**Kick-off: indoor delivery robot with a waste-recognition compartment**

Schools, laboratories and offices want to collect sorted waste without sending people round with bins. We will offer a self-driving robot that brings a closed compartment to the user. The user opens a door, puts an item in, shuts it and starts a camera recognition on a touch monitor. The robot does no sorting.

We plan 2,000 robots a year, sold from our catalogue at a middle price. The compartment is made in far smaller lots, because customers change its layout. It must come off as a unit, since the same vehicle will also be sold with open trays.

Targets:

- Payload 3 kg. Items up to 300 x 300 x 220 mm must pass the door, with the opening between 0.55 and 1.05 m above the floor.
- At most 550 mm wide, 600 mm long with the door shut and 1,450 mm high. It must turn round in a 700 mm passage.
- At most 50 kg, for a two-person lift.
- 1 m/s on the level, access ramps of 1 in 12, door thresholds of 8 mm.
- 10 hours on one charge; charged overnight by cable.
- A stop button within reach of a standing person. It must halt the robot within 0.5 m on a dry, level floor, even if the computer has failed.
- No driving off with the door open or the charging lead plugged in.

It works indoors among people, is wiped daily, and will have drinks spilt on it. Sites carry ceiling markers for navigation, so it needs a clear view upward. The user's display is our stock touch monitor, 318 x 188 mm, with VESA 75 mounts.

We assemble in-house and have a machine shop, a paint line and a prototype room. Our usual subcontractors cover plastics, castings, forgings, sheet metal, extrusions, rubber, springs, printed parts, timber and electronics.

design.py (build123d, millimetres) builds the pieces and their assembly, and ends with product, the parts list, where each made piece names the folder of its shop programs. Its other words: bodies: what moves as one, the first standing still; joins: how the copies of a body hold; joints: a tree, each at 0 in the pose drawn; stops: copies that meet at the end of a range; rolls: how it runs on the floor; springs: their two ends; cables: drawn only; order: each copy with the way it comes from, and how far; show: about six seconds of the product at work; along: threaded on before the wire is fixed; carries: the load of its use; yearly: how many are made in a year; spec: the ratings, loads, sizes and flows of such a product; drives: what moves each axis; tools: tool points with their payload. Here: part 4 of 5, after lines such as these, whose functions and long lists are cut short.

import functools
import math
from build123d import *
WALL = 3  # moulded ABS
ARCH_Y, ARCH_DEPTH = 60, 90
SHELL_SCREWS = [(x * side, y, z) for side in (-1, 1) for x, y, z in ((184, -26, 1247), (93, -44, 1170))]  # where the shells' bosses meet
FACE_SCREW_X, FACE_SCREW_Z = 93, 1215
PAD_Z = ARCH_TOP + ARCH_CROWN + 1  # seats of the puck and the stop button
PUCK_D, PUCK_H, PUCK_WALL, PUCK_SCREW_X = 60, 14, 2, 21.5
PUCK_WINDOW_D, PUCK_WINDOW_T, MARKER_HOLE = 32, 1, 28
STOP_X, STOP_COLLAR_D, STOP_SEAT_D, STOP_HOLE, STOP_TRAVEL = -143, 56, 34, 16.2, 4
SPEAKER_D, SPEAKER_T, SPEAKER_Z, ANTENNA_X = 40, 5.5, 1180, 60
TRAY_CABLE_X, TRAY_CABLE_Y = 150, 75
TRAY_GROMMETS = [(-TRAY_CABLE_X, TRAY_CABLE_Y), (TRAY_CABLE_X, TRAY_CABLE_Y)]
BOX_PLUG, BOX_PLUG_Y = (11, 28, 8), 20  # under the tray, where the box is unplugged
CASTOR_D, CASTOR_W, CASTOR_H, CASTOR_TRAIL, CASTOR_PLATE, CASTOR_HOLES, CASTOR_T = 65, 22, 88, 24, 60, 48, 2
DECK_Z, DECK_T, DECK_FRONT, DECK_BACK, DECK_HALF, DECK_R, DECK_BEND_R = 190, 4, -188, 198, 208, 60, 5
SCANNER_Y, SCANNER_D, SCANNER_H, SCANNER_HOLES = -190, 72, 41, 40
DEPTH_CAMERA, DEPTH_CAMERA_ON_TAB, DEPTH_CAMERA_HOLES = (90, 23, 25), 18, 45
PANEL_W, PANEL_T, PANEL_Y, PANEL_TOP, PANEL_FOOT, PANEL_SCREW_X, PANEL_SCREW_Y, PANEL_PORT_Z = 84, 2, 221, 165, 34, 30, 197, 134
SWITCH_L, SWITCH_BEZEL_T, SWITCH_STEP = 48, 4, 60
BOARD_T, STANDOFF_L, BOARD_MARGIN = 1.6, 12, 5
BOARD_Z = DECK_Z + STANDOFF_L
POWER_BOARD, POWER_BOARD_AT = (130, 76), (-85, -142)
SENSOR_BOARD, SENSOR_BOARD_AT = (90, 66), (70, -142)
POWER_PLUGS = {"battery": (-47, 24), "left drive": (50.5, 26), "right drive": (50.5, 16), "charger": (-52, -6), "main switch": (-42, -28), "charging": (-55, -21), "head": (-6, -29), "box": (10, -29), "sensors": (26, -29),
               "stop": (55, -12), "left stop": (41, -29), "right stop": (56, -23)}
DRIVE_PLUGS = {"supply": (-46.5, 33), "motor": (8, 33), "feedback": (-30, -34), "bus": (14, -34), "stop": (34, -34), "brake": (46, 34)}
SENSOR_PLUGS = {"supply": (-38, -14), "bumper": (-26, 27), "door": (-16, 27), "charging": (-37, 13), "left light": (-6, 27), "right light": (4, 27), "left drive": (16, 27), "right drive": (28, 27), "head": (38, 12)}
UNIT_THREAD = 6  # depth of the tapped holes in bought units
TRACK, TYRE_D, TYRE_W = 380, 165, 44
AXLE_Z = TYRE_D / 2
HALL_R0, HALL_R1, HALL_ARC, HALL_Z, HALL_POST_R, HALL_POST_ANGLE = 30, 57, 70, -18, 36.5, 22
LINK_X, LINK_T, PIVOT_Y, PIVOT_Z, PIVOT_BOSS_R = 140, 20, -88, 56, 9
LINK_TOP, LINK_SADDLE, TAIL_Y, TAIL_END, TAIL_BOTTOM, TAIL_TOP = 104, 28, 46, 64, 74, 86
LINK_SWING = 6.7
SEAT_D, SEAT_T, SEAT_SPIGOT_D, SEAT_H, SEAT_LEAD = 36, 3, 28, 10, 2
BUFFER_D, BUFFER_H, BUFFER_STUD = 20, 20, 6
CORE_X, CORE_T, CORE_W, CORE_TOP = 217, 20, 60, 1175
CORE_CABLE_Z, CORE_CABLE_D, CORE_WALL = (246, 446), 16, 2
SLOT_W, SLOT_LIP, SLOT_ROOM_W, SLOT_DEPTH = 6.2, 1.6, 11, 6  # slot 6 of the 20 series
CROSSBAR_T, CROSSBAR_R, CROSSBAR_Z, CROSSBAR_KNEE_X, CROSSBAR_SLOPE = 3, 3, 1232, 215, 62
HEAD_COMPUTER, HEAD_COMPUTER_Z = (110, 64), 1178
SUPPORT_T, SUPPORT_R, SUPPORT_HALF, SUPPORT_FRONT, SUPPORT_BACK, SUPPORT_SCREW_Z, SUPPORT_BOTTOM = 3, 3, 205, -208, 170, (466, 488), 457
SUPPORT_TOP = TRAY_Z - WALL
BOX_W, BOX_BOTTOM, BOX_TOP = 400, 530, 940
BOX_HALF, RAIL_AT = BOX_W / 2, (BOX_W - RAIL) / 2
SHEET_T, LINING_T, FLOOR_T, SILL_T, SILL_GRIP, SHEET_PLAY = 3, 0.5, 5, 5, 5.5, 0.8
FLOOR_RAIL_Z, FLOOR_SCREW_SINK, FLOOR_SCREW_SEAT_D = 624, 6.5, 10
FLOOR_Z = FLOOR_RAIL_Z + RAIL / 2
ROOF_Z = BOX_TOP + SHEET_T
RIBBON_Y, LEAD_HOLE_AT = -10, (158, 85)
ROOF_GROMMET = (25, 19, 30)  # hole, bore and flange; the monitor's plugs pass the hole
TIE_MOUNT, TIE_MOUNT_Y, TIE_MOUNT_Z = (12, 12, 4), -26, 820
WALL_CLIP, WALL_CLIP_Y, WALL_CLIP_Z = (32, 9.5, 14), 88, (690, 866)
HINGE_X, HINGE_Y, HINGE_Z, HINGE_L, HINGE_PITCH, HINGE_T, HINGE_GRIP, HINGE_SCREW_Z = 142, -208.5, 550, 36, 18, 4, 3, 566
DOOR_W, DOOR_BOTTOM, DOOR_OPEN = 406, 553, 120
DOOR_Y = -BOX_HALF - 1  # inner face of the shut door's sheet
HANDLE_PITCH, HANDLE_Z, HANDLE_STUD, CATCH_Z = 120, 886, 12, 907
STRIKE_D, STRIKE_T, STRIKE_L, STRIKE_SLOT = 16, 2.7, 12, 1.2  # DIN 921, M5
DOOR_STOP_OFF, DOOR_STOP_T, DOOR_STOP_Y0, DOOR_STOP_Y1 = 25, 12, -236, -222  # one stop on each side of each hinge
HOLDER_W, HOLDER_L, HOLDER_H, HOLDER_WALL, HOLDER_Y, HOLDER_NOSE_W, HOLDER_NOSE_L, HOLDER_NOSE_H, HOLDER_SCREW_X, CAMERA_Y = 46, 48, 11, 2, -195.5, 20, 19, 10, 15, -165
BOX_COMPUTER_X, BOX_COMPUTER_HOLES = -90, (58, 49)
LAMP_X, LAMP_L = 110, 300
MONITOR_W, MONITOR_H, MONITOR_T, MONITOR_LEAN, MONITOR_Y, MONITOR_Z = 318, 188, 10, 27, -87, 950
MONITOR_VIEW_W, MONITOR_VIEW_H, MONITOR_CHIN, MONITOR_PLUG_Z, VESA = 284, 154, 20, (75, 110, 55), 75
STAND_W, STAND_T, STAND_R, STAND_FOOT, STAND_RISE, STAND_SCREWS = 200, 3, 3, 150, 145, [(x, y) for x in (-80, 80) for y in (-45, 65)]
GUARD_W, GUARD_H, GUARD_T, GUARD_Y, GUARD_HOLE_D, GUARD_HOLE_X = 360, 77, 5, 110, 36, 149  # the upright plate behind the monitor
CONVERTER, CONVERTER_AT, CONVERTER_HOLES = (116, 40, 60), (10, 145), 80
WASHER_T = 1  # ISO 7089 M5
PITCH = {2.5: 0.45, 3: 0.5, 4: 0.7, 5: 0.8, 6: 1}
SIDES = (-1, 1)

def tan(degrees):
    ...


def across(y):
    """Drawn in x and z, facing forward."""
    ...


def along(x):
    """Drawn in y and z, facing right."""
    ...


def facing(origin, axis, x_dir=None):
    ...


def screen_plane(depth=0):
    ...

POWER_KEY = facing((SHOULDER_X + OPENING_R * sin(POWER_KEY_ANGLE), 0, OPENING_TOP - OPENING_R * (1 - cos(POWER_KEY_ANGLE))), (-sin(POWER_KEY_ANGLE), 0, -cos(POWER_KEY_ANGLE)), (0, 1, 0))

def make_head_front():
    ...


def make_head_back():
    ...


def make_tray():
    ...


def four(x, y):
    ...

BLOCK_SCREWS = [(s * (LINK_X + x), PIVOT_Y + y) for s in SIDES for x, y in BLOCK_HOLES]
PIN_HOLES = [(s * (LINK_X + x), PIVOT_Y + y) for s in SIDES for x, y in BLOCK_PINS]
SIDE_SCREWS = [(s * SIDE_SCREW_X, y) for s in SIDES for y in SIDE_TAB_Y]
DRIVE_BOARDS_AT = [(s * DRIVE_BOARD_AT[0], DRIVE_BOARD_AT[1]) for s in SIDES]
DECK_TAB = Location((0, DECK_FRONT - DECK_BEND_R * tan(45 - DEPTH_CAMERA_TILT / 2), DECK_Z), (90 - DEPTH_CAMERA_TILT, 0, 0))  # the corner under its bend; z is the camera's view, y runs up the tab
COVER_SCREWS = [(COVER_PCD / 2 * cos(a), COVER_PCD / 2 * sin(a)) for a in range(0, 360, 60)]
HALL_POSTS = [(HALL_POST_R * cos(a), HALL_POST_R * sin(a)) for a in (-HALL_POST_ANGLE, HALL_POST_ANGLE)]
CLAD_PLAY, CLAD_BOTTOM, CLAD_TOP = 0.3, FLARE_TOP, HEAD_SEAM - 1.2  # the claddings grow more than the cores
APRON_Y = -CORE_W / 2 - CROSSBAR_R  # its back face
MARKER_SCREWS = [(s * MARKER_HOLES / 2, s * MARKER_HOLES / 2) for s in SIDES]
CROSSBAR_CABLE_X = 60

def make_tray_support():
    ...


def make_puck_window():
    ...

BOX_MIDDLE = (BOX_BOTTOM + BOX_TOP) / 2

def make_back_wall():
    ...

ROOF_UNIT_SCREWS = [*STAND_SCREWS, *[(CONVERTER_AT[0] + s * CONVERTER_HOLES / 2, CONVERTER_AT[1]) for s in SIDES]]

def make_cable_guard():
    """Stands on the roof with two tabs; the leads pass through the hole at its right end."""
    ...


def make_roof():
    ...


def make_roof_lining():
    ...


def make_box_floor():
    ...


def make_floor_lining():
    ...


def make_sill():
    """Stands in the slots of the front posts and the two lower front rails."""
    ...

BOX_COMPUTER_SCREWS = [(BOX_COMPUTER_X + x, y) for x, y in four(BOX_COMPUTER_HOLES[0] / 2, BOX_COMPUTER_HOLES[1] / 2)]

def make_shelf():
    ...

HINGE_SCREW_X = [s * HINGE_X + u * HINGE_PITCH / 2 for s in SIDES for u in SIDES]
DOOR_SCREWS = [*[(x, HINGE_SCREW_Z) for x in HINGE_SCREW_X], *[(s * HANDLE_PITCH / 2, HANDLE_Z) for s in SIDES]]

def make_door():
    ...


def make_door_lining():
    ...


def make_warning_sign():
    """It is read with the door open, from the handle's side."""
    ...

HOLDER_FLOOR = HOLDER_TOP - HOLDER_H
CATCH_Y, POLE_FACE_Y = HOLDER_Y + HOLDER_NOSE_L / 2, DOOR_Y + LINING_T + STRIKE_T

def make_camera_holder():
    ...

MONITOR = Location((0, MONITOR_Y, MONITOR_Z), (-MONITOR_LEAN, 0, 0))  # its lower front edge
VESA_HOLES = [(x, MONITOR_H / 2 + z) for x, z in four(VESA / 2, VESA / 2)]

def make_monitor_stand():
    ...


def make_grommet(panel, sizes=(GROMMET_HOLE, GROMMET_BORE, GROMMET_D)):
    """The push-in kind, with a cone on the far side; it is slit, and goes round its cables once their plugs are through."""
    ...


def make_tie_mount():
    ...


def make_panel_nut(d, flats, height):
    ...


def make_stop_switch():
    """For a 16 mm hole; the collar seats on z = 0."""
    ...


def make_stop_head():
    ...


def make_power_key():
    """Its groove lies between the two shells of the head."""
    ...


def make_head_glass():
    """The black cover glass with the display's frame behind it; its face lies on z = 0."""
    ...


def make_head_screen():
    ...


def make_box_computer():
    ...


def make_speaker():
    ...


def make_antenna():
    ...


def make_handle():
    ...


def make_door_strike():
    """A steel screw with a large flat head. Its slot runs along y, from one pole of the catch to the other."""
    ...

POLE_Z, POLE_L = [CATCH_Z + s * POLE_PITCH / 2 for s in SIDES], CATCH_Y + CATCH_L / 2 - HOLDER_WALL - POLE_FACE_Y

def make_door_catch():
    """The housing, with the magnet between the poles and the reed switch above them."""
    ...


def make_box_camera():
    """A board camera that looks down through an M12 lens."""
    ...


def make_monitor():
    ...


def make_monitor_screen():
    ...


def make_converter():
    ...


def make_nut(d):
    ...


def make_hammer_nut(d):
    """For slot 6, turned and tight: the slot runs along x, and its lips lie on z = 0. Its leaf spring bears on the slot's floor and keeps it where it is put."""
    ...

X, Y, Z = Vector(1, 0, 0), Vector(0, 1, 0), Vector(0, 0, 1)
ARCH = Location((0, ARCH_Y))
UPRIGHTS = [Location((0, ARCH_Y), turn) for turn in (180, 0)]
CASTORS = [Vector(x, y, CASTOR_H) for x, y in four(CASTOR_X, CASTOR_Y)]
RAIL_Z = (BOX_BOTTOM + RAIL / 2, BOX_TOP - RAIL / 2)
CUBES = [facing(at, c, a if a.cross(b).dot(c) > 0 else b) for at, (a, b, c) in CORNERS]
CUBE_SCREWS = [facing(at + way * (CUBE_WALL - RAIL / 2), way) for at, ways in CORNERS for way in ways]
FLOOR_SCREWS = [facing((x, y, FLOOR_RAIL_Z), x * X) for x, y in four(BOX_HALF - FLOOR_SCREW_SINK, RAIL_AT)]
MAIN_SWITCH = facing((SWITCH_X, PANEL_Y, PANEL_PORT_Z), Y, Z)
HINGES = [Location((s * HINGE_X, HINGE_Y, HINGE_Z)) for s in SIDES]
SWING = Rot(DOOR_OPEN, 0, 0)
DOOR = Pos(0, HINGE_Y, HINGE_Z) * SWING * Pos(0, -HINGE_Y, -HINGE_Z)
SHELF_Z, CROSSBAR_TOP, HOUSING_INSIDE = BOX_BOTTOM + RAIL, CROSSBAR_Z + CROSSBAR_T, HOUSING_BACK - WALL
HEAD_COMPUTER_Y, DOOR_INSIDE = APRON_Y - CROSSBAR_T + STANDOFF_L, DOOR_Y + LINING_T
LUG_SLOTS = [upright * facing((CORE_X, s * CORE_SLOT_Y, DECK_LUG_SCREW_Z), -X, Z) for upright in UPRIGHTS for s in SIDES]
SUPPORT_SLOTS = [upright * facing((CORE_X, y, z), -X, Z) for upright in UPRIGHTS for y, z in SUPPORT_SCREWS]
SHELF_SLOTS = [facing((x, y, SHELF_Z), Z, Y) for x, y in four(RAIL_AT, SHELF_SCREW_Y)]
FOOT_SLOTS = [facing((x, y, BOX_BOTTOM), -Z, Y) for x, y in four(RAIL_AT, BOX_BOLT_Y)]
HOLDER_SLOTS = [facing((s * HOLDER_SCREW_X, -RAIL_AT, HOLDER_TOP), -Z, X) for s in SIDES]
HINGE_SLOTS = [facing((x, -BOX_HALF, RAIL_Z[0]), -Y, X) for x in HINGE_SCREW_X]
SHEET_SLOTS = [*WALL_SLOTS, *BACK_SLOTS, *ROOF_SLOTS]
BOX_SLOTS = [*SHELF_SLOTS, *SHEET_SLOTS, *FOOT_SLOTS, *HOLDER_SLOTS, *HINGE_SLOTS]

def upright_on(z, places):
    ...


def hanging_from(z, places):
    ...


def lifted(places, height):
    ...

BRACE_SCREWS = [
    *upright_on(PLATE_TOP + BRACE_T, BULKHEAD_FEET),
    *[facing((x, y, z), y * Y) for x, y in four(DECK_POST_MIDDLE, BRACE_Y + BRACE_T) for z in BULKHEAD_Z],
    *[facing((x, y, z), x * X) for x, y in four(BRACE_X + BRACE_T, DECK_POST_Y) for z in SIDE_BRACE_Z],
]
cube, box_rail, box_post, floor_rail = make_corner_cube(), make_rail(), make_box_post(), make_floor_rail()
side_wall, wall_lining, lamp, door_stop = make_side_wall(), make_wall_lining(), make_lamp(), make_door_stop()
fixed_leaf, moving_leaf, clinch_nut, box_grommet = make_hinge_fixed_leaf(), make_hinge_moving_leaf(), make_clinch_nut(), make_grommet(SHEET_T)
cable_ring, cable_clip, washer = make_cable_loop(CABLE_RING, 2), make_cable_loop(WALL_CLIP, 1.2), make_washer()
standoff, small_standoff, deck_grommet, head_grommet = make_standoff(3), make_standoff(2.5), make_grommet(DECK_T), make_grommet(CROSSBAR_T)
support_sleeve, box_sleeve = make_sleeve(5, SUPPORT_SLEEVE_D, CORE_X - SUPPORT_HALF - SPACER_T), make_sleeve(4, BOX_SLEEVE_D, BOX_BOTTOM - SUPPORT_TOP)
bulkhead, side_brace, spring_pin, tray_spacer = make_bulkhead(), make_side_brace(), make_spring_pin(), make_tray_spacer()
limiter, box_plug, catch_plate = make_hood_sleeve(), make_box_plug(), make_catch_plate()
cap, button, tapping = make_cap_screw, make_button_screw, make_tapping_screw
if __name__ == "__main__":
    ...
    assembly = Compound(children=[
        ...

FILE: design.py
        Pos(0, ARCH_Y, PAD_Z + PUCK_H - PUCK_WINDOW_T) * make_puck_window(),  # Puck window-1
        *[facing((s * PUCK_SCREW_X, ARCH_Y, PAD_Z - WALL), -Z) * tapping(2.9, 9.5) for s in SIDES],  # Puck screw
        Pos(STOP_X, ARCH_Y, PAD_Z) * make_stop_switch(),  # Stop switch-1
        Pos(STOP_X, ARCH_Y, PAD_Z) * make_stop_head(),  # Stop button-1
        facing((STOP_X, ARCH_Y, PAD_Z - WALL), -Z) * make_panel_nut(16, 19, 3),  # Panel nut-1
        ARCH * make_head_front(),  # Head front-1
        ARCH * screen_plane().location * make_head_glass(),  # Head display-1
        ARCH * screen_plane().location * make_head_screen(),  # Head screen-1
        *[ARCH * facing((s * FACE_SCREW_X, APRON_Y, FACE_SCREW_Z), Y) * tapping(3.5, 16) for s in SIDES],  # Face screw
        ARCH * POWER_KEY * make_power_key(),  # Power key-1
        ARCH * make_head_back(),  # Head back-1
        ARCH * facing((0, HOUSING_INSIDE, SPEAKER_Z), -Y) * make_speaker(),  # Speaker-1
        ARCH * facing((ANTENNA_X, HOUSING_INSIDE, SPEAKER_Z), -Y, X) * make_antenna(),  # Antenna-1
        *[ARCH * facing((x, y + WALL, z), Y) * tapping(3.5, 16) for x, y, z in SHELL_SCREWS],  # Shell screw
        *[place * support_sleeve for place in SUPPORT_SLOTS],  # Support sleeve
        Location() * make_tray_support(),  # Tray support-1
        *[upright * along(SUPPORT_HALF).location * tray_spacer for upright in UPRIGHTS],  # Tray spacer
        *[facing((s * TRAY_CABLE_X, BOX_PLUG_Y, SUPPORT_TOP - SUPPORT_T), -Z, X) * box_plug for s in SIDES],  # Box plug
        *[place * cap(5, 20) for place in lifted(SUPPORT_SLOTS, CORE_X - SUPPORT_HALF + SUPPORT_T)],  # Support screw
        Location() * make_tray(),  # Tray-1
        *[along(s * HINGE_X + u * DOOR_STOP_OFF - DOOR_STOP_T / 2).location * door_stop for s in SIDES for u in SIDES],  # Door stop
        *[place * box_sleeve for place in FOOT_SLOTS],  # Box sleeve
        *[place * cap(4, 20) for place in lifted(FOOT_SLOTS, BOX_BOTTOM - SUPPORT_TOP + SUPPORT_T)],  # Box screw
        *[place * cube for place in CUBES],  # Corner cube
        *[place * button(5, 12) for place in CUBE_SCREWS],  # Cube screw
        *[facing(s * RAIL_AT * side + z * Z, run, Z) * box_rail for z in RAIL_Z for run, side in ((X, Y), (Y, X)) for s in SIDES],  # Rail
        *[facing((x, y, BOX_MIDDLE), Z, x * X) * box_post for x, y in four(RAIL_AT, RAIL_AT)],  # Box post
        *[facing((0, s * RAIL_AT, FLOOR_RAIL_Z), X, -s * Y) * floor_rail for s in SIDES],  # Floor rail
        *[place * button(5, 25) for place in FLOOR_SCREWS],  # Floor rail screw
        *[place * make_hammer_nut(4) for place in lifted(BOX_SLOTS, -SLOT_LIP)],  # Box nut
        across(SILL_T / 2 - RAIL_AT).location * make_sill(),  # Sill-1
        Pos(0, 0, SHELF_Z) * make_shelf(),  # Shelf-1
        *[place * cap(4, 8) for place in lifted(SHELF_SLOTS, SHEET_T)],  # Shelf screw
        *[place * small_standoff for place in upright_on(SHELF_Z, BOX_COMPUTER_SCREWS)],  # Shelf standoff
        Pos(BOX_COMPUTER_X, 0, SHELF_Z + STANDOFF_L) * make_box_computer(),  # Box computer-1
        *[place * button(2.5, 6) for place in upright_on(SHELF_Z + STANDOFF_L + BOARD_T, BOX_COMPUTER_SCREWS)],  # Computer screw
        Pos(0, 0, FLOOR_Z) * make_box_floor(),  # Box floor-1
        Pos(0, 0, FLOOR_Z + FLOOR_T) * make_floor_lining(),  # Floor lining-1
        *[facing((s * BOX_HALF, 0, 0), s * X, s * Y) * side_wall for s in SIDES],  # Side wall
        across(BOX_HALF + SHEET_T).location * make_back_wall(),  # Back wall-1
        *[Rot(0, 0, turn) * across(BOX_HALF).location * wall_lining for turn in (90, -90, 0)],  # Wall lining
        Pos(0, 0, BOX_TOP) * make_roof(),  # Roof-1
        Pos(0, 0, ROOF_Z) * across(GUARD_Y + GUARD_T).location * make_cable_guard(),  # Cable guard-1
        Pos(0, 0, BOX_TOP - LINING_T) * make_roof_lining(),  # Roof lining-1
        *[place * box_grommet for place in upright_on(SUPPORT_TOP - SUPPORT_T, TRAY_GROMMETS)],  # Box grommet
        Pos(*LEAD_HOLE_AT, BOX_TOP) * make_grommet(SHEET_T, ROOF_GROMMET),  # Roof grommet-1
        facing((LINING_T - BOX_HALF, TIE_MOUNT_Y, TIE_MOUNT_Z), X, Y) * make_tie_mount(),  # Tie mount-1
        *[facing((BOX_HALF - LINING_T, WALL_CLIP_Y, z), -X, Y) * cable_clip for z in WALL_CLIP_Z],  # Cable clip
        *[place * cap(4, 8) for place in lifted(SHEET_SLOTS, SHEET_T)],  # Wall screw
        *[facing((s * LAMP_X, 0, BOX_TOP - LINING_T), -Z, X) * lamp for s in SIDES],  # Lamp
        Location() * make_camera_holder(),  # Camera holder-1
        *[place * button(4, 16) for place in lifted(HOLDER_SLOTS, HOLDER_H)],  # Holder screw
        Pos(0, CAMERA_Y, HOLDER_FLOOR + HOLDER_WALL) * make_box_camera(),  # Box camera-1
        Location() * make_door_catch(),  # Door catch-1
        *[Pos(0, POLE_FACE_Y, z) * catch_plate for z in POLE_Z],  # Catch plate
        Location() * make_monitor_stand(),  # Monitor stand-1
        MONITOR * make_monitor(),  # Monitor-1
        MONITOR * facing((0, 0, MONITOR_CHIN + MONITOR_VIEW_H / 2), -Y, X) * make_monitor_screen(),  # Monitor screen-1
        *[MONITOR * facing((x, MONITOR_T + STAND_T, z), Y) * button(4, 8) for x, z in VESA_HOLES],  # Monitor screw
        Pos(*CONVERTER_AT, ROOF_Z) * make_converter(),  # Converter-1
        *[place * button(4, 8) for place in hanging_from(BOX_TOP, ROOF_UNIT_SCREWS)],  # Roof unit screw
        *[hinge * fixed_leaf for hinge in HINGES],  # Hinge fixed leaf
        *[hinge * SWING * moving_leaf for hinge in HINGES],  # Hinge moving leaf
        *[place * button(4, 8) for place in lifted(HINGE_SLOTS, HINGE_GRIP)],  # Hinge screw
        DOOR * across(DOOR_Y).location * make_door(),  # Door-1
        DOOR * across(DOOR_INSIDE).location * make_door_lining(),  # Door lining-1
        DOOR * across(DOOR_INSIDE + LINING_T).location * make_warning_sign(),  # Warning sign-1
        *[DOOR * facing((x, DOOR_Y - SHEET_T - HINGE_T, HINGE_SCREW_Z), -Y) * button(4, 14) for x in HINGE_SCREW_X],  # Door screw
        *[DOOR * facing((x, DOOR_INSIDE, z), Y) * make_nut(4) for x, z in DOOR_SCREWS],  # Door nut
        DOOR * facing((0, DOOR_Y - SHEET_T, HANDLE_Z), -Y, X) * make_handle(),  # Handle-1
        DOOR * facing((0, DOOR_INSIDE, CATCH_Z), Y, X) * make_door_strike(),  # Door strike-1
        DOOR * facing((0, DOOR_Y - SHEET_T, CATCH_Z), -Y) * washer,  # Strike washer-1
        DOOR * facing((0, DOOR_Y - SHEET_T - WASHER_T, CATCH_Z), -Y) * make_nut(5),  # Strike nut-1
    ])


# ---- Product


def made(name, material, finish, **more):
    return {name: {"folder": name.lower().replace(" ", "_"), "material": material, "finish": finish, **more}}


def unit(what, material, finish, grams, **more):
    return {"bought": what, "material": material, "finish": finish, "grams": grams, **more}


def standard(what, *names, **more):
    return {name: {"bought": what, **more} for name in names}


def thread(d, start, end, male=False, pitch=None):
    return {"male": male, "d": d, "pitch": pitch or PITCH[d], "from": list(start), "to": list(end)}


def tapped_holes(d, depth, places):
    return [thread(d, (x, y, 0), (x, y, depth)) for x, y in places]


def copies(name, first, last=None):
    return [f"{name}-{k}" for k in range(first, (last or first) + 1)]


def share(name, k, count):
    """The copies that belong to the k-th of several like groups."""
    return copies(name, (k - 1) * count + 1, k * count)


def pairs(kind, first, second):
    return [[a, b, kind] for a, b in zip(first, second * len(first) if len(second) == 1 else second)]


def put(names, way=None, travel=None):
    step = {"put": [names] if isinstance(names, str) else names}
    return {**step, "from": list(way), "travel": travel} if way else step


def lead(name, *moves):
    return {"put": [name], "path": [list(move) for move in moves]}


def group(name, *steps):
    return {"group": name, "steps": list(steps)}


def way_out(place):
    return tuple(round(v, 4) for v in place.z_axis.direction)


def drive_in(name, places, travel, numbers=None):
    """One step for each way that these copies come from."""
    ways = {}
    for k in numbers or range(1, len(places) + 1):
        ways.setdefault(way_out(places[k - 1]), []).append(f"{name}-{k}")
    return [put(names, way, travel) for way, names in ways.items()]


def drop_nuts(name, slots, first=1):
    """Each is dropped into its slot and turned a quarter."""
    return [{**put(f"{name}-{k}", way_out(slot), 6), "turn": {"at": list(slot.position), "axis": list(way_out(slot)), "angle": 90}} for k, slot in enumerate(slots, first)]


HANDS = ((1, -1, "left"), (2, 1, "right"))
CASTOR_NAMES = [f"{end} {hand} castor" for hand in ("left", "right") for end in ("front", "rear")]
MOTOR = "frameless hub motor kit 24 V 150 W, outer rotor, 27 slots, 30 poles, 109 x 25"
CASTOR = "swivel castor, top plate 60 x 60, 65 x 22 polyurethane, 50 kg"
ENCODER = "magnetic ring encoder 5 V, 1024 pulses, ring 42 x 50 x 4"
CAM_SWITCH = "rotary cam switch for a 30 mm hole, three positions, 5 contacts, 24 V 10 A"
CATCH = "magnetic catch 30 N, neodymium magnet between two steel poles 10 x 2, with a reed switch"
STOP = "low latching stop button for a 16 mm hole, twist release, 2 NC, 24 V 3 A"
HEAD_DISPLAY = "touch display 7 inch, 1024 x 600, 5 V 3 W"
TOUCH_MONITOR = "touch monitor 13.3 inch, 12 V 10 W, VESA 75"
HINGE = "hinge 36 x 41 for profile 20, die-cast zinc"
WHITE, BLACK, BLACK_GLOSS = "#f2f1ee plastic", "#17181b plastic", "#08080a plastic"

# The cut edges of bottom plate, lid and tray support are broken 0.3, and drawn square
PIECES = {
    **made("Bottom plate", "aluminium 5052-H32", "aluminium"),
    **made("Castor bridge", "mild steel S235", "zinc steel"),
    **made("Bridge post", "aluminium 6061-T6", "aluminium"),
    **made("Deck post", "aluminium 6061-T6", "aluminium"),
    **made("Bulkhead", "galvanised steel DX51D", "zinc steel"),
    **made("Side brace", "galvanised steel DX51D", "zinc steel"),
    **made("Short post", "aluminium 6061-T6", "aluminium"),
    **made("Deck", "aluminium 5052-H32", "aluminium"),
    **made("Battery bay", "galvanised steel DX51D", "zinc steel"),
    **made("Battery bar", "aluminium 5052-H32", "aluminium"),
    **made("Service panel", "aluminium 5052-H32", "black paint"),
    **made("Lid", "aluminium 5052-H32", "black paint"),
    **made("Link", "mild steel S235", "zinc steel"),
    **made("Axle cap", "mild steel S235", "zinc steel"),
    **made("Pivot block", "aluminium 6061-T6", "aluminium"),
    **made("Spring", "spring steel", "zinc steel"),
    **made("Spring seat", "aluminium 6061-T6", "aluminium"),
    **made("Axle", "steel C45", "blackened steel"),
    **made("Hub shell", "aluminium A380", "aluminium"),
    **made("Hub cover", "aluminium A380", "aluminium"),
    **made("Hall board", "FR4", "green"),
    **made("Power board", "FR4", "green"),
    **made("Drive board", "FR4", "green"),
    **made("Sensor board", "FR4", "green"),
    **made("Light board", "FR4", "white"),
    **made("Skirt", "ABS", BLACK),
    **made("Front hood", "ABS", BLACK),
    **made("Rear hood", "ABS", BLACK),
    **made("Left side panel", "ABS", WHITE),
    **made("Right side panel", "ABS", WHITE),
    **made("Light lens", "PC", "#39b8ff plastic"),
    **made("Upright foot", "ABS", BLACK),
    **made("Upright core", "aluminium 6063-T6", "aluminium"),
    **made("Outer cladding", "ABS", WHITE),
    **made("Inner cladding", "ABS", BLACK),
    **made("Crossbar", "aluminium 5052-H32", "aluminium"),
    **made("Head cap", "ABS", WHITE),
    **made("Head front", "PC-ABS", BLACK),
    **made("Head back", "PC-ABS", BLACK),
    **made("Sensor puck", "ABS", WHITE),
    **made("Puck window", "acrylic", "clear"),
    **made("Tray support", "aluminium 5052-H32", "black paint"),
    **made("Tray spacer", "aluminium 5052-H32", "black paint"),
    **made("Tray", "ABS", BLACK),
    **made("Rail", "aluminium 6063-T6", "anodised aluminium"),
    **made("Box post", "aluminium 6063-T6", "anodised aluminium"),
    **made("Floor rail", "aluminium 6063-T6", "anodised aluminium"),
    **made("Sill", "acrylic", WHITE),
    **made("Shelf", "aluminium 5052-H32", "aluminium"),
    **made("Box floor", "acrylic", BLACK_GLOSS),
    **made("Floor lining", "PET", WHITE),
    **made("Side wall", "acrylic", BLACK_GLOSS),
    **made("Back wall", "acrylic", BLACK_GLOSS),
    **made("Wall lining", "PET", WHITE),
    **made("Roof", "acrylic", BLACK_GLOSS),
    **made("Cable guard", "acrylic", BLACK_GLOSS),
    **made("Roof lining", "PET", WHITE),
    **made("Door", "PC", BLACK_GLOSS),
    **made("Door lining", "PET", WHITE),
    **made("Door stop", "rubber", "black rubber"),
    **made("Camera holder", "ABS", BLACK),
    **made("Monitor stand", "aluminium 5052-H32", "black paint"),
    "Stator": unit(MOTOR, "electrical steel", "steel", 780, threads=[thread(3, (x, y, HALL_Z), (x, y, HALL_Z + UNIT_THREAD)) for x, y in HALL_POSTS]),
    "Winding": unit(MOTOR, "copper", "copper", 380),
    "Magnet ring": unit(MOTOR, "steel", "steel", 440),
    "Tyre": unit("solid rubber tyre 165 x 44, 70 Shore A", "rubber", "black rubber", 360),
    "Encoder ring": unit(ENCODER, "ferrite", "black", 8),
    "Encoder reader": unit(ENCODER, "plastic", BLACK, 3),
    "Shaft seal": unit("rotary shaft seal 15 x 26 x 7, type A, NBR", "rubber NBR", "black rubber", 4),
    "Key": unit("parallel key 6 x 6 x 10, DIN 6885 A", "steel C45", "steel", 2.5),
    "Bush": unit("flanged plain bush 8 x 10 x 7.5, flange 15, plastic", "PA6", "#55575a plastic", 0.5),
    "Shoulder screw": unit("shoulder screw 8 x 40, M6, ISO 7379, 12.9", "alloy steel 12.9", "blackened steel", 23, threads=[thread(6, (0, 0, -2.6), (0, 0, -11), male=True)]),
    "Rubber stop": unit("rubber stop 20 x 20, stud M6 x 6", "rubber", "black rubber", 12, threads=[thread(6, (0, 0, 0), (0, 0, -BUFFER_STUD), male=True)]),
    "Castor plate": unit(CASTOR, "zinc steel", "zinc steel", 100),
    "Castor fork": unit(CASTOR, "zinc steel", "zinc steel", 140),
    "Castor wheel": unit(CASTOR, "polyurethane", "grey", 65),
    "Battery": unit("lithium-ion battery 25.9 V 35 Ah, 49 cells 21700, with protection board, thermistor and carrying straps", "plastic", "#23456e plastic", 4630),
    "Foam pad": unit("self-adhesive foam pad 130 x 26 x 6", "foam", "black foam", 3),
    "Lid gasket": unit("self-adhesive sealing strip 9 x 4, soft closed-cell EPDM foam, 1.3 m", "foam", "black foam", 6),
    "Hood sleeve": unit("split compression limiter M6, 10 x 6, spring steel", "spring steel", "zinc steel", 1.7),
    "Spring pin": unit("spring pin 4 x 16, ISO 8752", "spring steel", "oiled spring steel", 0.93),
    "Deck grommet": unit("slit push-in rubber grommet, hole 20, bore 15, panel 4", "rubber", "black rubber", 2),
    "Motor grommet": unit("slit push-in rubber grommet, hole 20, panel 4, with two bores that grip cables of 4.4 and 3", "rubber", "black rubber", 3),
    "Head grommet": unit("slit push-in rubber grommet, hole 20, bore 15, panel 3", "rubber", "black rubber", 2),
    "Box grommet": unit("slit push-in rubber grommet, hole 20, bore 15, panel 3", "rubber", "black rubber", 2),
    "Roof grommet": unit("slit push-in rubber grommet, hole 25, bore 19, panel 3", "rubber", "black rubber", 3),
    "Box plug": unit("latching in-line plug and socket, 2 poles, 5 A, in a self-adhesive holder", "PA6", BLACK, 3),
    "Tie mount": unit("self-adhesive cable tie mount 12 x 12, nylon", "PA6", WHITE, 0.4),

    "Cable ring": unit("self-adhesive cable ring 84 x 65, nylon", "PA6", BLACK, 6),
    "Cable clip": unit("self-adhesive cable clip 32 x 9.5, nylon", "PA6", WHITE, 1.4),
    "Snap bush": unit("split snap bush, hole 16, bore 13.6, panel 2, nylon", "PA6", BLACK, 0.4, flexible=True),
    "Cable clamp": unit("latching cable clamp for a bundle of 7.5 x 4.5, 10 wide, screw mount M4, nylon", "PA6", BLACK, 0.7),
    "Mouth bush": unit("flanged cable bush 8 x 9 x 6 with a rounded mouth, nylon", "PA6", BLACK, 0.2),
    "Lead sleeve": unit("insulating sleeve 5 x 4.4 x 7, silicone on glass braid", "silicone", WHITE, 0.1),
    "Laser scanner": unit("laser scanner 5 V 2.5 W, 360 degrees, USB", "plastic", BLACK_GLOSS, 190, threads=tapped_holes(3, UNIT_THREAD, four(SCANNER_HOLES / 2, SCANNER_HOLES / 2))),
    "Depth camera": unit("wide-angle stereo depth camera, 127 x 80 degrees, 5 V 2 W, USB", "aluminium", "#3a3c40 paint", 72, threads=tapped_holes(3, UNIT_THREAD, [(s * DEPTH_CAMERA_HOLES / 2, 0) for s in SIDES])),
    "Bumper strip": unit("switching bumper strip 12 x 4, self-adhesive, 24 V", "rubber EPDM", "black rubber", 22),
    "Charging socket": unit("charging socket GX16, 3 poles, 7 A", "zinc", "chrome", 12, threads=[thread(16, (0, 0, 0), (0, 0, 11.5), male=True, pitch=1)]),
    "Socket nut": unit("nut M16 x 1, 18 across flats, 2 high", "brass", "chrome", 1.4, threads=[thread(16, (0, 0, 0), (0, 0, 2), pitch=1)]),
    "Panel nut": unit("panel nut M16 x 1", "brass", "chrome", 3, threads=[thread(16, (0, 0, 0), (0, 0, 3), pitch=1)]),
    "Main switch": unit(CAM_SWITCH, "PA6", BLACK, 50, threads=[thread(30, (0, 0, -PANEL_T), (0, 0, -10), male=True, pitch=1.5)]),
    "Main switch knob": unit(CAM_SWITCH, "PA6", BLACK, 4),
    "Switch nut": unit("panel nut M30 x 1.5, nylon", "PA6", BLACK, 2.4, threads=[thread(30, (0, 0, 0), (0, 0, 5), pitch=1.5)]),
    "Stop switch": unit(STOP, "plastic", WHITE, 14, threads=[thread(16, (0, 0, 0), (0, 0, -10), male=True, pitch=1)]),
    "Stop button": unit(STOP, "plastic", "#c0281e plastic", 5),
    "Power key": unit("capacitive touch key 5 V for a 12 mm hole", "plastic", BLACK_GLOSS, 3),
    "Marker camera": unit("infrared marker camera with illuminator, 5 V 2 W, USB", "plastic", BLACK, 60, threads=tapped_holes(3, UNIT_THREAD, MARKER_SCREWS)),
    "Head computer": unit("single-board computer 24 V 8 W with CAN, radio and USB outlets of 5 V 4 A", "FR4", "green", 95),
    # Each display is one bonded unit
    "Head display": unit(HEAD_DISPLAY, "glass", BLACK_GLOSS, 190),
    "Head screen": unit(HEAD_DISPLAY, "glass", "#b9d4f2 plastic", 48),
    "Speaker": unit("speaker 40 mm, 8 ohm 2 W", "steel", "black", 12),
    "Antenna": unit("self-adhesive antenna 2.4 GHz", "PET", "black", 1),
    "Corner cube": unit("corner cube connector for profile 20, three ways", "aluminium", "anodised aluminium", 11),
    "Box nut": unit("hammer nut with a leaf spring for profile 20, slot 6, M4, steel", "mild steel", "zinc steel", 1.2, threads=[thread(4, (0, 0, 1.3), (0, 0, -3.1))]),
    "Core nut": unit("hammer nut with a leaf spring for profile 20, slot 6, M5, steel", "mild steel", "zinc steel", 1, threads=[thread(5, (0, 0, 1.3), (0, 0, -3.1))]),
    "Support sleeve": unit("spacer sleeve 14 x 5.3 x 6, aluminium", "aluminium", "black", 2),
    "Box sleeve": unit("spacer sleeve 16 x 4.3 x 12, aluminium", "aluminium", "black", 6),
    "Box computer": unit("single-board computer 5 V 7 W, 85 x 56", "FR4", "green", 60),
    "Box camera": unit("camera module 3.3 V 0.5 W with an M12 lens of 120 degrees", "plastic", BLACK, 9),
    "Door catch": unit(CATCH, "plastic", BLACK, 9),
    "Catch plate": unit(CATCH, "mild steel", "zinc steel", 2.6),
    "Door strike": unit("slotted pan head screw with a large head M5 x 12, DIN 921, steel", "mild steel", "zinc steel", 6, threads=[thread(5, (0, 0, 0), (0, 0, -STRIKE_L), male=True)]),
    "Lamp": unit("LED lamp bar 300 mm, 12 V 4 W, warm white", "aluminium", "#ffe2b0 plastic", 35),
    "Warning sign": unit("self-adhesive sign 200 x 60 x 0.5, printed: Do not lean on the door", "PET", "#f2c200 plastic", 8),
    "Monitor": unit(TOUCH_MONITOR, "aluminium", BLACK_GLOSS, 700, threads=[thread(4, (x, MONITOR_T, z), (x, MONITOR_T - UNIT_THREAD, z)) for x, z in VESA_HOLES]),
    "Monitor screen": unit(TOUCH_MONITOR, "glass", "#a9c2bb plastic", 110),
    "Converter": unit("DC converter 24 V to 12 V 3 A and 5 V 3 A, fused, 50 W", "aluminium", "black paint", 280, threads=tapped_holes(4, UNIT_THREAD, [(s * CONVERTER_HOLES / 2, 0) for s in SIDES])),
    "Hinge fixed leaf": unit(HINGE, "zinc", "black paint", 26),
    "Hinge moving leaf": unit(HINGE, "zinc", "black paint", 19),
    "Handle": unit("bow handle 120, aluminium, with two studs M4 x 12", "aluminium", "black paint", 30, threads=[thread(4, (s * HANDLE_PITCH / 2, 0, 0), (s * HANDLE_PITCH / 2, 0, -HANDLE_STUD), male=True) for s in SIDES]),
    **standard("BEARING 6202", "Bearing inner ring", "Bearing outer ring"),  # sealed; only the turning outer rings are pressed
    **standard("CLINCH M4", "Clinch nut"),
    **standard("STANDOFF M3x12", "Standoff"),
    **standard("STANDOFF M2.5x12", "Shelf standoff"),
    **standard("ISO10511 M4", "Door nut"),
    **standard("ISO7040 M5", "Strike nut"),
    **standard("ISO7040 M6", "Seat nut"),
    **standard("ISO7089 M5", "Lug washer", "Strike washer"),
    # Screws that go into tapped metal, the shoulder screws too, are bought with a dry locking patch (DIN 267-28); a liquid one would crack ABS, PC and acrylic.
    **standard("ISO4762 M3x8", "Depth camera screw", "Marker camera screw"),
    **standard("ISO4762 M3x10", "Cover screw", "Scanner screw"),
    **standard("ISO4762 M4x8", "Bar screw", "Panel screw", "Skirt screw", "Shelf screw"),
    **standard("ISO4762 M4x8", "Wall screw", finish="zinc steel"),  # only snug on the acrylic: the sprung nuts are turned beforehand, and the patch locks
    **standard("ISO4762 M4x20", "Box screw"),
    **standard("ISO4762 M5x10", "Lug screw"),
    **standard("ISO4762 M5x20", "Support screw", "Axle screw"),
    **standard("ISO4762 M6x8", "Castor screw"),
    **standard("ISO4762 M6x14", "Block screw"),
    **standard("ISO4762 M6x16", "Plate screw", "Bridge screw", "Deck screw", "Crossbar screw"),
    **standard("ISO4762 M6x20", "Core screw"),
    **standard("ISO4762 M6x25", "Lower seat screw", "Upper seat screw"),
    **standard("ISO7380 M2.5x6", "Computer screw"),
    **standard("ISO7380 M3x6", "Board screw", "Hall screw"),
    **standard("ISO7380 M4x6", "Bay screw"),
    **standard("ISO7380 M4x8", "Side screw", "Monitor screw", "Roof unit screw", "Hinge screw", "Clamp screw"),
    **standard("ISO7380 M4x14", "Door screw", finish="zinc steel"),
    **standard("ISO7380 M4x16", "Holder screw"),
    **standard("ISO7380 M5x10", "Brace screw"),
    **standard("ISO7380 M5x12", "Cube screw"),
    **standard("ISO7380 M5x25", "Floor rail screw"),
    **standard("ISO7380 M6x20", "Lid screw"),
    **standard("TAPPING 2.9x9.5", "Puck screw"),
    **standard("TAPPING 3.5x16", "Foot screw", "Head cap screw", "Face screw", "Shell screw"),
}

BODIES = {
    "frame": ["Bottom plate-1"],
    "door": ["Door-1", "Door lining-1", "Warning sign-1", "Handle-1", "Door strike-1", "Strike washer-1", "Strike nut-1", *copies("Hinge moving leaf", 1, 2), *copies("Door screw", 1, 4), *copies("Door nut", 1, 6)],
    "stop button": ["Stop button-1"],
    "main switch": ["Main switch knob-1"],
}
JOINS = [
    *pairs("press", copies("Clinch nut", 1, 2), ["Battery bay-1"]),
    *pairs("press", copies("Clinch nut", 3, 6), ["Monitor stand-1"]),
    *pairs("press", copies("Standoff", 1, 16), ["Deck-1"]),
    *pairs("press", copies("Standoff", 17, 20), ["Crossbar-1"]),
    *pairs("press", copies("Shelf standoff", 1, 4), ["Shelf-1"]),
    *pairs("snap", [*copies("Deck grommet", 1, 2), *copies("Motor grommet", 1, 2)], ["Deck-1"]),
    *pairs("snap", copies("Head grommet", 1, 2), ["Crossbar-1"]),
    *pairs("press", copies("Spring pin", 1, 4), [f"Pivot block-{k}" for k in (1, 1, 2, 2)]),
    *pairs("press", copies("Hood sleeve", 1, 4), ["Front hood-1", "Rear hood-1"] * 2),
    *pairs("snap", copies("Box grommet", 1, 2), ["Tray support-1"]),
    ["Roof grommet-1", "Roof-1", "snap"],
    *pairs("snap", copies("Snap bush", 1, 4), [f"Upright core-{k}" for k in (1, 1, 2, 2)]),
    *pairs("glue", copies("Foam pad", 1, 3), ["Battery bay-1", "Battery bay-1", "Battery bar-1"]),
    *pairs("glue", copies("Cable ring", 1, 4), ["Deck-1"]),
    *pairs("glue", copies("Cable clip", 1, 2), ["Wall lining-2"]),
    *pairs("glue", copies("Box plug", 1, 2), ["Tray support-1"]),
    ["Tie mount-1", "Wall lining-1", "glue"],
    ["Lid gasket-1", "Lid-1", "glue"],
    ["Tray-1", "Tray support-1", "glue"],  # foam tape
    *pairs("glue", copies("Outer cladding", 1, 2), copies("Upright core", 1, 2)),  # a bead of silicone at the foot only: it grows upward into the seam
    ["Bumper strip-1", "Skirt-1", "glue"],
    *pairs("glue", copies("Light lens", 1, 2), ["Left side panel-1", "Right side panel-1"]),
    *pairs("glue", copies("Light board", 1, 2), copies("Light lens", 1, 2)),
    ["Puck window-1", "Sensor puck-1", "glue"],
    ["Head display-1", "Head front-1", "glue"],
    *pairs("glue", ["Speaker-1", "Antenna-1"], ["Head back-1"]),
    *pairs("glue", copies("Door stop", 1, 4), ["Tray-1"]),
    *pairs("glue", copies("Wall lining", 1, 3), ["Side wall-1", "Side wall-2", "Back wall-1"]),
    *pairs("glue", ["Floor lining-1", "Roof lining-1", "Door lining-1"], ["Box floor-1", "Roof-1", "Door-1"]),
    ["Warning sign-1", "Door lining-1", "glue"],
    ["Cable guard-1", "Roof-1", "glue"],
    *pairs("glue", copies("Lamp", 1, 2), ["Roof lining-1"]),
    ["Box camera-1", "Camera holder-1", "glue"],
    *pairs("rests", ["Box floor-1"] * 2, copies("Floor rail", 1, 2)),
]
JOINTS = [
    # A hand moves the door; open it lies on its four stops, and shut the magnetic catch holds it with 30 N
    {"name": "door", "type": "hinge", "on": "frame", "moves": "door", "at": [0, HINGE_Y, HINGE_Z], "axis": list(X), "range": [-DOOR_OPEN, 0], "holds_by": "hand"},
    {"name": "stop button", "type": "slide", "on": "frame", "moves": "stop button", "at": [STOP_X, ARCH_Y, PAD_Z], "axis": list(Z), "range": [-STOP_TRAVEL, 0], "holds_by": ["Stop button-1", "Stop switch-1"]},
    # Push, off (as drawn), on
    {"name": "main switch", "type": "hinge", "on": "frame", "moves": "main switch", "at": list(MAIN_SWITCH.position), "axis": list(Y), "range": [-SWITCH_STEP, SWITCH_STEP], "holds_by": ["Main switch knob-1", "Main switch-1"]},
]
STOPS = [{"joint": "door", "at": 0, "between": ["Door-1", "Door stop-1"]}, {"joint": "door", "at": -DOOR_OPEN, "between": ["Door strike-1", "Catch plate-1"]}]
SPRINGS, DRIVES, MOTOR_STEPS = [], [], []
for k, s, hand in HANDS:
    own = lambda *names: [f"{name}-{k}" for name in names]
    inners, outers = share("Bearing inner ring", k, 2), share("Bearing outer ring", k, 2)
    BODIES[f"{hand} link"] = [*own("Link", "Axle cap", "Spring seat", "Lower seat screw", "Cable clamp", "Clamp screw", "Axle", "Key", "Lead sleeve", "Mouth bush", "Stator", "Winding", "Hall board", "Encoder reader"), *share("Bush", k, 2), *share("Axle screw", k, 2), *share("Hall screw", k, 2), *inners]
    BODIES[f"{hand} wheel"] = [*own("Hub shell", "Hub cover", "Magnet ring", "Tyre", "Shaft seal", "Encoder ring"), *share("Cover screw", k, len(COVER_SCREWS)), *outers]
    JOINS += [
        *pairs("press", share("Bush", k, 2), own("Link")),
        *pairs("press", own("Stator", "Mouth bush"), own("Axle")),
        *pairs("press", [*outers, *own("Shaft seal")], own("Hub shell", "Hub cover", "Hub cover")),
        *pairs("glue", own("Magnet ring", "Tyre", "Encoder ring", "Encoder reader", "Lead sleeve"), own("Hub shell", "Hub shell", "Hub cover", "Stator", "Axle")),
    ]
    JOINTS += [
        # Drawn at mid travel on a level floor: the wheel rises over a sill, and drops into a dip
        {"name": f"{hand} suspension", "type": "hinge", "on": "frame", "moves": f"{hand} link", "at": [s * LINK_X, PIVOT_Y, PIVOT_Z], "axis": list(X), "range": [-LINK_SWING, LINK_SWING]},
        {"name": f"{hand} wheel", "type": "hinge", "on": f"{hand} link", "moves": f"{hand} wheel", "at": [s * TRACK / 2, 0, AXLE_Z], "axis": list(X)},
    ]
    STOPS += [{"joint": f"{hand} suspension", "at": way * LINK_SWING, "between": [f"Link-{k}", f"Rubber stop-{k + 1 + way}"]} for way in SIDES]
    SPRINGS.append({"copy": f"Spring-{k}", "from": [f"{hand} link", [s * LINK_X, 0, LINK_TOP + SEAT_T]], "to": ["frame", [s * LINK_X, 0, DECK_Z - SEAT_T]]})
    DRIVES.append({"joint": f"{hand} wheel", "by": own("Stator", "Magnet ring"), "rated": 4.5, "peak": 11, "speed": 840, "brake": False})
    out = s * X
    MOTOR_STEPS += [
        group(f"{hand} shell", put(own("Hub shell")), put([inners[0], outers[0]], -out, 45), put(own("Magnet ring"), -out, 40), put(own("Tyre"), out, 48)),
        group(f"{hand} cover", put(own("Hub cover")), put([inners[1], outers[1]], out, 15), put(own("Encoder ring"), out, 8)),
        # Shell and axle are closed in a guided jig, against the magnets' pull; the seal goes on last, over a thin sleeve that covers the flats
        group(f"{hand} motor", put(own("Axle")), put(own("Mouth bush"), -out, 10), put(own("Key", "Lead sleeve"), Z, 9), put(own("Stator", "Winding"), out, 40), put(own("Hall board", "Encoder reader"), -out, 62), put(share("Hall screw", k, 2), -out, 10),
              put(f"@{hand} shell", out, 45), put(f"@{hand} cover", -out, 52), put(share("Cover screw", k, len(COVER_SCREWS)), -out, 14), put(own("Shaft seal"), -out, 40)),
        group(f"{hand} suspension", put(own("Link")), *[put(bush, way * X, 10) for bush, way in zip(share("Bush", k, 2), SIDES)], put(own("Pivot block"), -Z, 30), put(own("Shoulder screw"), out, 54),
              put(own("Spring seat"), Z, 10), put(own("Lower seat screw"), Z, 28), put(own("Cable clamp"), -out, 10), put(own("Clamp screw"), -out, 12)),
    ]
for k, (name, at) in enumerate(zip(CASTOR_NAMES, CASTORS), 1):
    BODIES[f"{name} fork"], BODIES[f"{name} wheel"] = [f"Castor fork-{k}"], [f"Castor wheel-{k}"]
    JOINTS += [
        {"name": f"{name} swivel", "type": "hinge", "on": "frame", "moves": f"{name} fork", "at": list(at), "axis": list(Z)},
        {"name": f"{name} wheel", "type": "hinge", "on": f"{name} fork", "moves": f"{name} wheel", "at": [at.X, at.Y + CASTOR_TRAIL, CASTOR_D / 2], "axis": list(X)},
    ]


def castor_steps(k):
    return [put([f"Castor {part}-{k}" for part in ("plate", "fork", "wheel")], -Z, 20), *[{"put": share("Castor screw", 2 * k - 1 + n, 2), "path": [list(-10 * Z), list(s * 20 * X), list(-CASTOR_H * Z)]} for n, s in enumerate(SIDES)]]


def cube_screws(cubes, axis):
    return drive_in("Cube screw", CUBE_SCREWS, 32, [3 * k - 2 + axis for k in cubes])


def ring_steps(name, n):
    """Four rails and four cubes, numbered on from n."""
    ends = [group(f"{name} {end}", put(f"Rail-{n + k}"), put(f"Corner cube-{n + 2 * k - 1}", -X, 10), put(f"Corner cube-{n + 2 * k}", X, 10), *cube_screws((n + 2 * k - 1, n + 2 * k), 0)) for k, end in ((1, "front"), (2, "rear"))]
    return [*ends, group(name, put(f"@{name} front"), put(copies("Rail", n + 3, n + 4), Y, 10), put(f"@{name} rear", Y, 10), *cube_screws(range(n + 1, n + 5), 1))]


DOOR_IN, MONITOR_BACK, DEPTH_VIEW = Vector(way_out(SWING * facing((0, 0, 0), Y))), Vector(way_out(MONITOR * facing((0, 0, 0), Y))), Vector(way_out(DECK_TAB))
ORDER = [
    *MOTOR_STEPS,
    group("bay", put("Battery bay-1"), put(copies("Clinch nut", 1, 2), -Z, 5), put(copies("Foam pad", 1, 2), Z, 95)),
    group("front bridge", put("Castor bridge-1"), *castor_steps(1), *castor_steps(3), put("Laser scanner-1", Z, 10), put(copies("Scanner screw", 1, 4), -Z, 12)),
    group("service panel", put("Service panel-1"), put("Charging socket-1", -Y, 15), put("Socket nut-1", Y, 20)),
    group("rear bridge", put("Castor bridge-2"), *castor_steps(2), *castor_steps(4), put("@service panel", Z, 10), put(copies("Panel screw", 1, 2), Z, 12)),
    group("deck", put("Deck-1"), put(copies("Standoff", 1, 16), -Z, 15), put([*copies("Cable ring", 1, 4), *copies("Short post", 1, 4)], Z, 10), put(copies("Deck screw", 1, 4), -Z, 20),
          put([*copies("Short post", 5, 6), *copies("Spring seat", 3, 4)], -Z, 10), put(copies("Deck screw", 5, 6), Z, 20), put(copies("Upper seat screw", 1, 2), -Z, 28), put(copies("Seat nut", 1, 2), Z, 12),
          put(copies("Rubber stop", 3, 4), -Z, 14), put("Depth camera-1", DEPTH_VIEW, 10), put(copies("Depth camera screw", 1, 2), -DEPTH_VIEW, 12)),
    group("battery bar", put("Battery bar-1"), put("Foam pad-3", -Z, 10)),
    put("Bottom plate-1"),
    put([*copies("Bridge post", 1, 8), *copies("Deck post", 1, 4), *copies("Rubber stop", 1, 2)], Z, 14),
    put(copies("Plate screw", 1, 12), -Z, 20),
    put([*copies("Bulkhead", 1, 2), *copies("Side brace", 1, 2)], Z, 160),
    *drive_in("Brace screw", BRACE_SCREWS, 14),
    put("@bay", Z, 160),
    put(copies("Bay screw", 1, 4), Z, 100),
    put(["@left suspension", "@right suspension"], Z, 200),
    put(copies("Spring pin", 1, len(PIN_HOLES)), -Z, 20),
    put(copies("Block screw", 1, len(BLOCK_SCREWS)), -Z, 20),
    put(["@front bridge", "@rear bridge"], Z, 200),
    put(copies("Bridge screw", 1, 8), Z, 20),
    put(copies("Skirt", 1, 2), Z, 170),
    put(copies("Skirt screw", 1, 8), Z, 25),
    put(["Main switch-1", "Main switch knob-1"], Y, SWITCH_L + 5),
    put("Switch nut-1", -Y, SWITCH_L + 5),
    put("Bumper strip-1", -Y, 30),
    put(copies("Spring", 1, 2), Z, 90),
    put("@deck", Z, 100),
    put(copies("Deck screw", 7, 10), Z, 20),
    *[group(f"{hand} core", put(f"Upright core-{k}"), put(share("Snap bush", k, 2), -s * X, 6), *drop_nuts("Core nut", LUG_SLOTS[2 * k - 2:2 * k], 2 * k - 1)) for k, s, hand in HANDS],
    *[put(f"@{hand} core", s * X, 40) for k, s, hand in HANDS],
    put(copies("Core screw", 1, 4), -Z, 24),
    *drive_in("Lug washer", LUG_SLOTS, 5),
    *drive_in("Lug screw", LUG_SLOTS, 14),
    *drop_nuts("Core nut", SUPPORT_SLOTS, len(LUG_SLOTS) + 1),
    *[step for k, s, hand in HANDS for step in (
        lead(f"Upright foot-{k}", -38 * s * X, 90 * Z),  # it comes down clear of the leads that hang from the core
        put(f"Outer cladding-{k}", Z, CORE_TOP - CLAD_BOTTOM + 10),
        put(f"Inner cladding-{k}", Z, CORE_TOP - CLAD_BOTTOM + 10),
    )],
    # The tray goes in while the uprights' tops are free, and they spring to its width
    *drive_in("Support sleeve", SUPPORT_SLOTS, 10),
    group("tray", put("Tray support-1"), put(copies("Box grommet", 1, 2), Z, 10), put(copies("Box plug", 1, 2), -Z, 10), put("Tray-1", Z, 25)),
    put("@tray", -Y, 280),
    put(copies("Tray spacer", 1, 2), -Z, 45),
    *drive_in("Support screw", SUPPORT_SLOTS, 24),
    group("crossbar", put("Crossbar-1"), put(copies("Standoff", 17, 20), -Y, 15), put([*copies("Head grommet", 1, 2), "Marker camera-1"], Z, 10), put(copies("Marker camera screw", 1, 2), -Z, 12),
          put("Head computer-1", Y, 60), put(copies("Board screw", 17, 20), Y, 10)),
    put("@crossbar", Z, 50),
    put(copies("Crossbar screw", 1, 4), Z, 20),
    group("cap", put("Head cap-1"), put("Sensor puck-1", Z, 10), put(copies("Puck screw", 1, 2), -Z, 14), put("Puck window-1", Z, 5), put(["Stop switch-1", "Stop button-1"], Z, 32), put("Panel nut-1", -Z, 30)),
    put("@cap", Z, 160),
    put(copies("Head cap screw", 1, 4), -Z, 20),
    group("face", put("Head front-1"), put(["Head display-1", "Head screen-1"], -Y, 20)),
    put("@face", -Y, 70),
    put(copies("Face screw", 1, 2), Y, 80),
    put("Power key-1", Y, 50),
    group("head back", put("Head back-1"), put(["Speaker-1", "Antenna-1"], -Y, 60)),
    put("@head back", Y, 110),
    put(copies("Shell screw", 1, 4), Y, 115),
    put(copies("Box sleeve", 1, 4), Z, 10),
    *ring_steps("lower ring", 0),
    *ring_steps("upper ring", 4),
    group("shelf", put("Shelf-1"), put(copies("Shelf standoff", 1, 4), -Z, 15), put("Box computer-1", Z, 10), put(copies("Computer screw", 1, 4), Z, 10)),
    group("floor", put("Box floor-1"), put("Floor lining-1", Z, 10)),
    *[group(f"{hand} wall", put(f"Side wall-{k}"), put(f"Wall lining-{k}", -s * X, 10), put(copies("Cable clip", 1, 2) if s > 0 else "Tie mount-1", -s * X, 10)) for k, s, hand in HANDS],
    group("back wall", put("Back wall-1"), put("Wall lining-3", -Y, 10)),
    group("monitor", put("Monitor stand-1"), put(copies("Clinch nut", 3, 6), Z, 5), put(["Monitor-1", "Monitor screen-1"], -MONITOR_BACK, 10), put(copies("Monitor screw", 1, 4), MONITOR_BACK, 12)),
    group("roof", put("Roof-1"), put("Roof lining-1", -Z, 10), put(copies("Lamp", 1, 2), -Z, 10), put(["@monitor", "Cable guard-1", "Converter-1", "Roof grommet-1"], Z, 10), put(copies("Roof unit screw", 1, 6), -Z, 12)),
    group("holder", put("Camera holder-1"), put("Box camera-1", Z, 25), put(["Door catch-1", *copies("Catch plate", 1, 2)], Z, 25)),
    group("door", put("Door-1"), put("Door lining-1", DOOR_IN, 10), put("Warning sign-1", DOOR_IN, 10), put("Door strike-1", DOOR_IN, 15), put("Strike washer-1", -DOOR_IN, 12), put("Strike nut-1", -DOOR_IN, 12), put("Handle-1", -DOOR_IN, 15),
          *[put([f"Hinge fixed leaf-{k}", f"Hinge moving leaf-{k}"], -DOOR_IN, 10) for k in (1, 2)], put(copies("Door screw", 1, 4), -DOOR_IN, 15), put(copies("Door nut", 1, 6), DOOR_IN, 12)),
    group("box", put("@lower ring"), put(copies("Box post", 1, 4), Z, 10), *cube_screws(range(1, 5), 2), *drop_nuts("Box nut", SHELF_SLOTS), put("@shelf", Z, 380), put(copies("Shelf screw", 1, 4), Z, 12),
          put("Sill-1", Z, 380), put(copies("Floor rail", 1, 2), Z, 320), *drive_in("Floor rail screw", FLOOR_SCREWS, 35), put("@floor", Z, 300), put("@upper ring", Z, 10), *cube_screws(range(5, 9), 2),
          *drop_nuts("Box nut", BOX_SLOTS[len(SHELF_SLOTS):], len(SHELF_SLOTS) + 1), put("@holder", -Z, 10), put(copies("Holder screw", 1, 2), -Z, 20),
          put("@left wall", -X, 10), put("@right wall", X, 14), put("@back wall", Y, 10), put("@roof", Z, 15), *drive_in("Wall screw", SHEET_SLOTS, 12)),
    lead("@box", 2 * Z, -450 * Y),
    put(copies("Box screw", 1, 4), -Z, 90),
    put(copies("Door stop", 1, 4), Z, 10),
    lead("@door", -Y, 420 * Z),
    *[lead(f"Hinge screw-{k}", -13.2 * Y, s * 110 * X) for k, s in ((2, -1), (1, -1), (3, 1), (4, 1))],
    # What is serviced goes in last: the motors from below, the boards under the hoods (the rear one comes off after the white sides), the battery under the lid
    put(["@left motor", "@right motor"], -Z, 150),
    put(copies("Axle cap", 1, 2), -Z, 60),
    put(copies("Axle screw", 1, 4), -Z, 65),
    put([*copies("Deck grommet", 1, 2), *copies("Motor grommet", 1, 2)], Z, 10),
    put(["Power board-1", "Sensor board-1", *copies("Drive board", 1, 2)], Z, 80),
    put(copies("Board screw", 1, 16), Z, 70),
    *[group(f"{end} hood", put(f"{end.title()} hood-1"), put([f"Hood sleeve-{k}", f"Hood sleeve-{k + 2}"], Z, 10)) for k, end in ((1, "front"), (2, "rear"))],
    put("@rear hood", Y, 220),
    *[step for k, s, hand in HANDS for step in (
        group(f"{hand} side", put(f"{hand.title()} side panel-1"), put(f"Light lens-{k}", -s * X, 15), put(f"Light board-{k}", -s * X, 10)),
        put(f"@{hand} side", s * X, 100),
        put(share("Foot screw", k, 2), -s * X, 30),
    )],
    put(copies("Side screw", 1, len(SIDE_SCREWS)), -Z, 12),
    put("@front hood", -Y, 340),
    put("Battery-1", Z, 240),
    put("@battery bar", Z, 150),
    put(copies("Bar screw", 1, 2), Z, 150),
    group("lid", put("Lid-1"), put("Lid gasket-1", -Z, 10)),
    put("@lid", Z, 15),
    put(copies("Lid screw", 1, 4), Z, 24),
]

# ---- Cables

# Each core's loom is drawn in on the bench before the core is set up; its leads end in crimped plugs of 13 wide at most, which pass the holes before bushes and grommets go in.

BEND = 3.4  # radius, in diameters
LAYERS = (232, 239, 246, 253)  # heights at which cables cross the deck
FRONT_LANE, REAR_LANE, WELL_LANE, LANE_PITCH = -92, 92, 112, 6  # round the battery well
CORE_LANES = [(x, ARCH_Y + y) for x in (226, 232) for y in (-2.4, 2.4)]
CROSSBAR_RIDE = 3.7  # of a cable's middle over the crossbar
WALL_LANE, UNDER_FLOOR, DRIP_Z = 194, 575, 540  # whatever comes down through the box's floor hangs in a loop before it goes on
BLACK_LEAD, RED_LEAD, GREY_LEAD, ORANGE_LEAD = "black rubber", "#b3261e plastic", "#8b8d90 plastic", "#e08a1e plastic"


def cable(d, finish, *way, body="frame", riding=-1, radii=()):
    """Straight runs between the corners of its way, joined by bends; radii: (corner, radius) of the wider ones. Up to the bend at the corner riding it moves with the body."""
    way, radii = [Vector(corner) for corner in way], dict(radii)
    runs = [(b - a).normalized() for a, b in zip(way, way[1:])]
    points = [(0, way[0], runs[0])]
    for k, (before, after) in enumerate(zip(runs, runs[1:]), 1):
        back = radii.get(k, BEND * d) * tan(before.get_angle(after) / 2)
        points += [(k, way[k] - before * back, before), (k + 1, way[k] + after * back, after)]
    points.append((len(runs), way[-1], runs[-1]))
    return {"d": d, "finish": finish, "through": [[body if k <= riding else "frame", [round(v, 2) for v in at], [round(v, 3) for v in run]] for k, at, run in points]}


def twin(d, *way):
    """A red and a black core, side by side."""
    return [cable(d, finish, *[Vector(corner) + Vector(1, 1, 1) * (0.36 * d * s) for corner in way]) for s, finish in zip(SIDES, (BLACK_LEAD, RED_LEAD))]


def at_height(z, *places):
    return [(x, y, z) for x, y in places]


def plug(board_at, place, z, height=1):
    """From a plug on the deck straight up to z."""
    x, y = board_at[0] + place[0], board_at[1] + place[1]
    return [(x, y, BOARD_Z + BOARD_T + height), (x, y, z)]


def power_plug(name, z):
    return plug(POWER_BOARD_AT, POWER_PLUGS[name], z)


def sensor_plug(name, z):
    return plug(SENSOR_BOARD_AT, SENSOR_PLUGS[name], z)


def drive_plug(k, name, z):
    return plug(DRIVE_BOARDS_AT[k - 1], DRIVE_PLUGS[name], z, 15 if name == "motor" else 1)


def round_the_well(s, lane, z, end):
    """Along the front of the battery well, and back along its side as far as y = end."""
    x = s * (WELL_LANE + lane * LANE_PITCH)
    return at_height(z, (x, FRONT_LANE), (x, end))


def into_core(s, n, z):
    """Round the well and through the lower hole of a core, into its lane n."""
    x, y = CORE_LANES[n]
    entry = CORE_CABLE_Z[0] + (2 if n < 2 else -3)
    return [*round_the_well(s, 8 + n, z, y), (s * (CORE_X - 14), y, entry), (s * x, y, entry)]


def over_crossbar(s, n, end):
    """Out of the top of a core and over the crossbar's shoulder, as far as x = end."""
    x, y = CORE_LANES[n]
    y, top = y + (y - ARCH_Y) * (n > 1) * 1.5, CROSSBAR_TOP + CROSSBAR_RIDE
    shoulder = CROSSBAR_KNEE_X - (CROSSBAR_Z - CORE_TOP) / tan(CROSSBAR_SLOPE) + (CROSSBAR_T + CROSSBAR_RIDE) * tan(CROSSBAR_SLOPE / 2)
    return [(s * x, CORE_LANES[n][1], CORE_TOP + 12), (s * (shoulder + 20 / tan(CROSSBAR_SLOPE)), y, top - 20), (s * shoulder, y, top), (s * (shoulder - 40), y, top), (s * end, y, top + 7)]


def head_socket(s, row):
    """On the head computer, from behind."""
    x, z = s * (HEAD_COMPUTER[0] / 2 - 7), HEAD_COMPUTER_Z + row * 14.5
    return [(x, ARCH_Y + 4 - 3 * row, z), (x, ARCH_Y + HEAD_COMPUTER_Y + BOARD_T + 8, z)]


def to_head(s, n, row):
    dx, dy = (-3.5, 3.5)[n > 1], (CORE_LANES[n][1] - ARCH_Y)
    x = s * (CROSSBAR_CABLE_X + dx)
    return [*over_crossbar(s, n, CROSSBAR_CABLE_X + dx)[:-1], (x, ARCH_Y + dy, CROSSBAR_TOP + 12), (x, ARCH_Y + dy, CROSSBAR_Z - 12), *head_socket(s, row)]


def to_box_plug(s, n):
    """Out of a core, and up to the plug under the tray."""
    (x, y), end = CORE_LANES[n], BOX_PLUG_Y - BOX_PLUG[1] / 2
    return [*at_height(CORE_CABLE_Z[1], (s * x, y), (s * (CORE_X - 22), y), (s * TRAY_CABLE_X, end - 14)), *at_height(BOX_PLUG_Z, (s * TRAY_CABLE_X, end - 14), (s * TRAY_CABLE_X, end))]


def from_box_plug(s):
    """From the plug in a loop, and up through the tray."""
    x, end = s * TRAY_CABLE_X, BOX_PLUG_Y + BOX_PLUG[1] / 2
    return [*at_height(BOX_PLUG_Z, (x, end), (x, end + 14)), *at_height(BOX_PLUG_Z - 22, (x, end + 14), (x, TRAY_CABLE_Y)), (x, TRAY_CABLE_Y, UNDER_FLOOR)]


def up_the_wall(y, top):
    """From a drip loop behind the tray's hole through the floor's notch, and up the right wall."""
    y += LEAD_HOLE_AT[1]
    return [(WALL_LANE - 64, y + 25, UNDER_FLOOR), (WALL_LANE - 36, y + 25, DRIP_Z), (WALL_LANE, y, UNDER_FLOOR + 5), (WALL_LANE, y, top)]
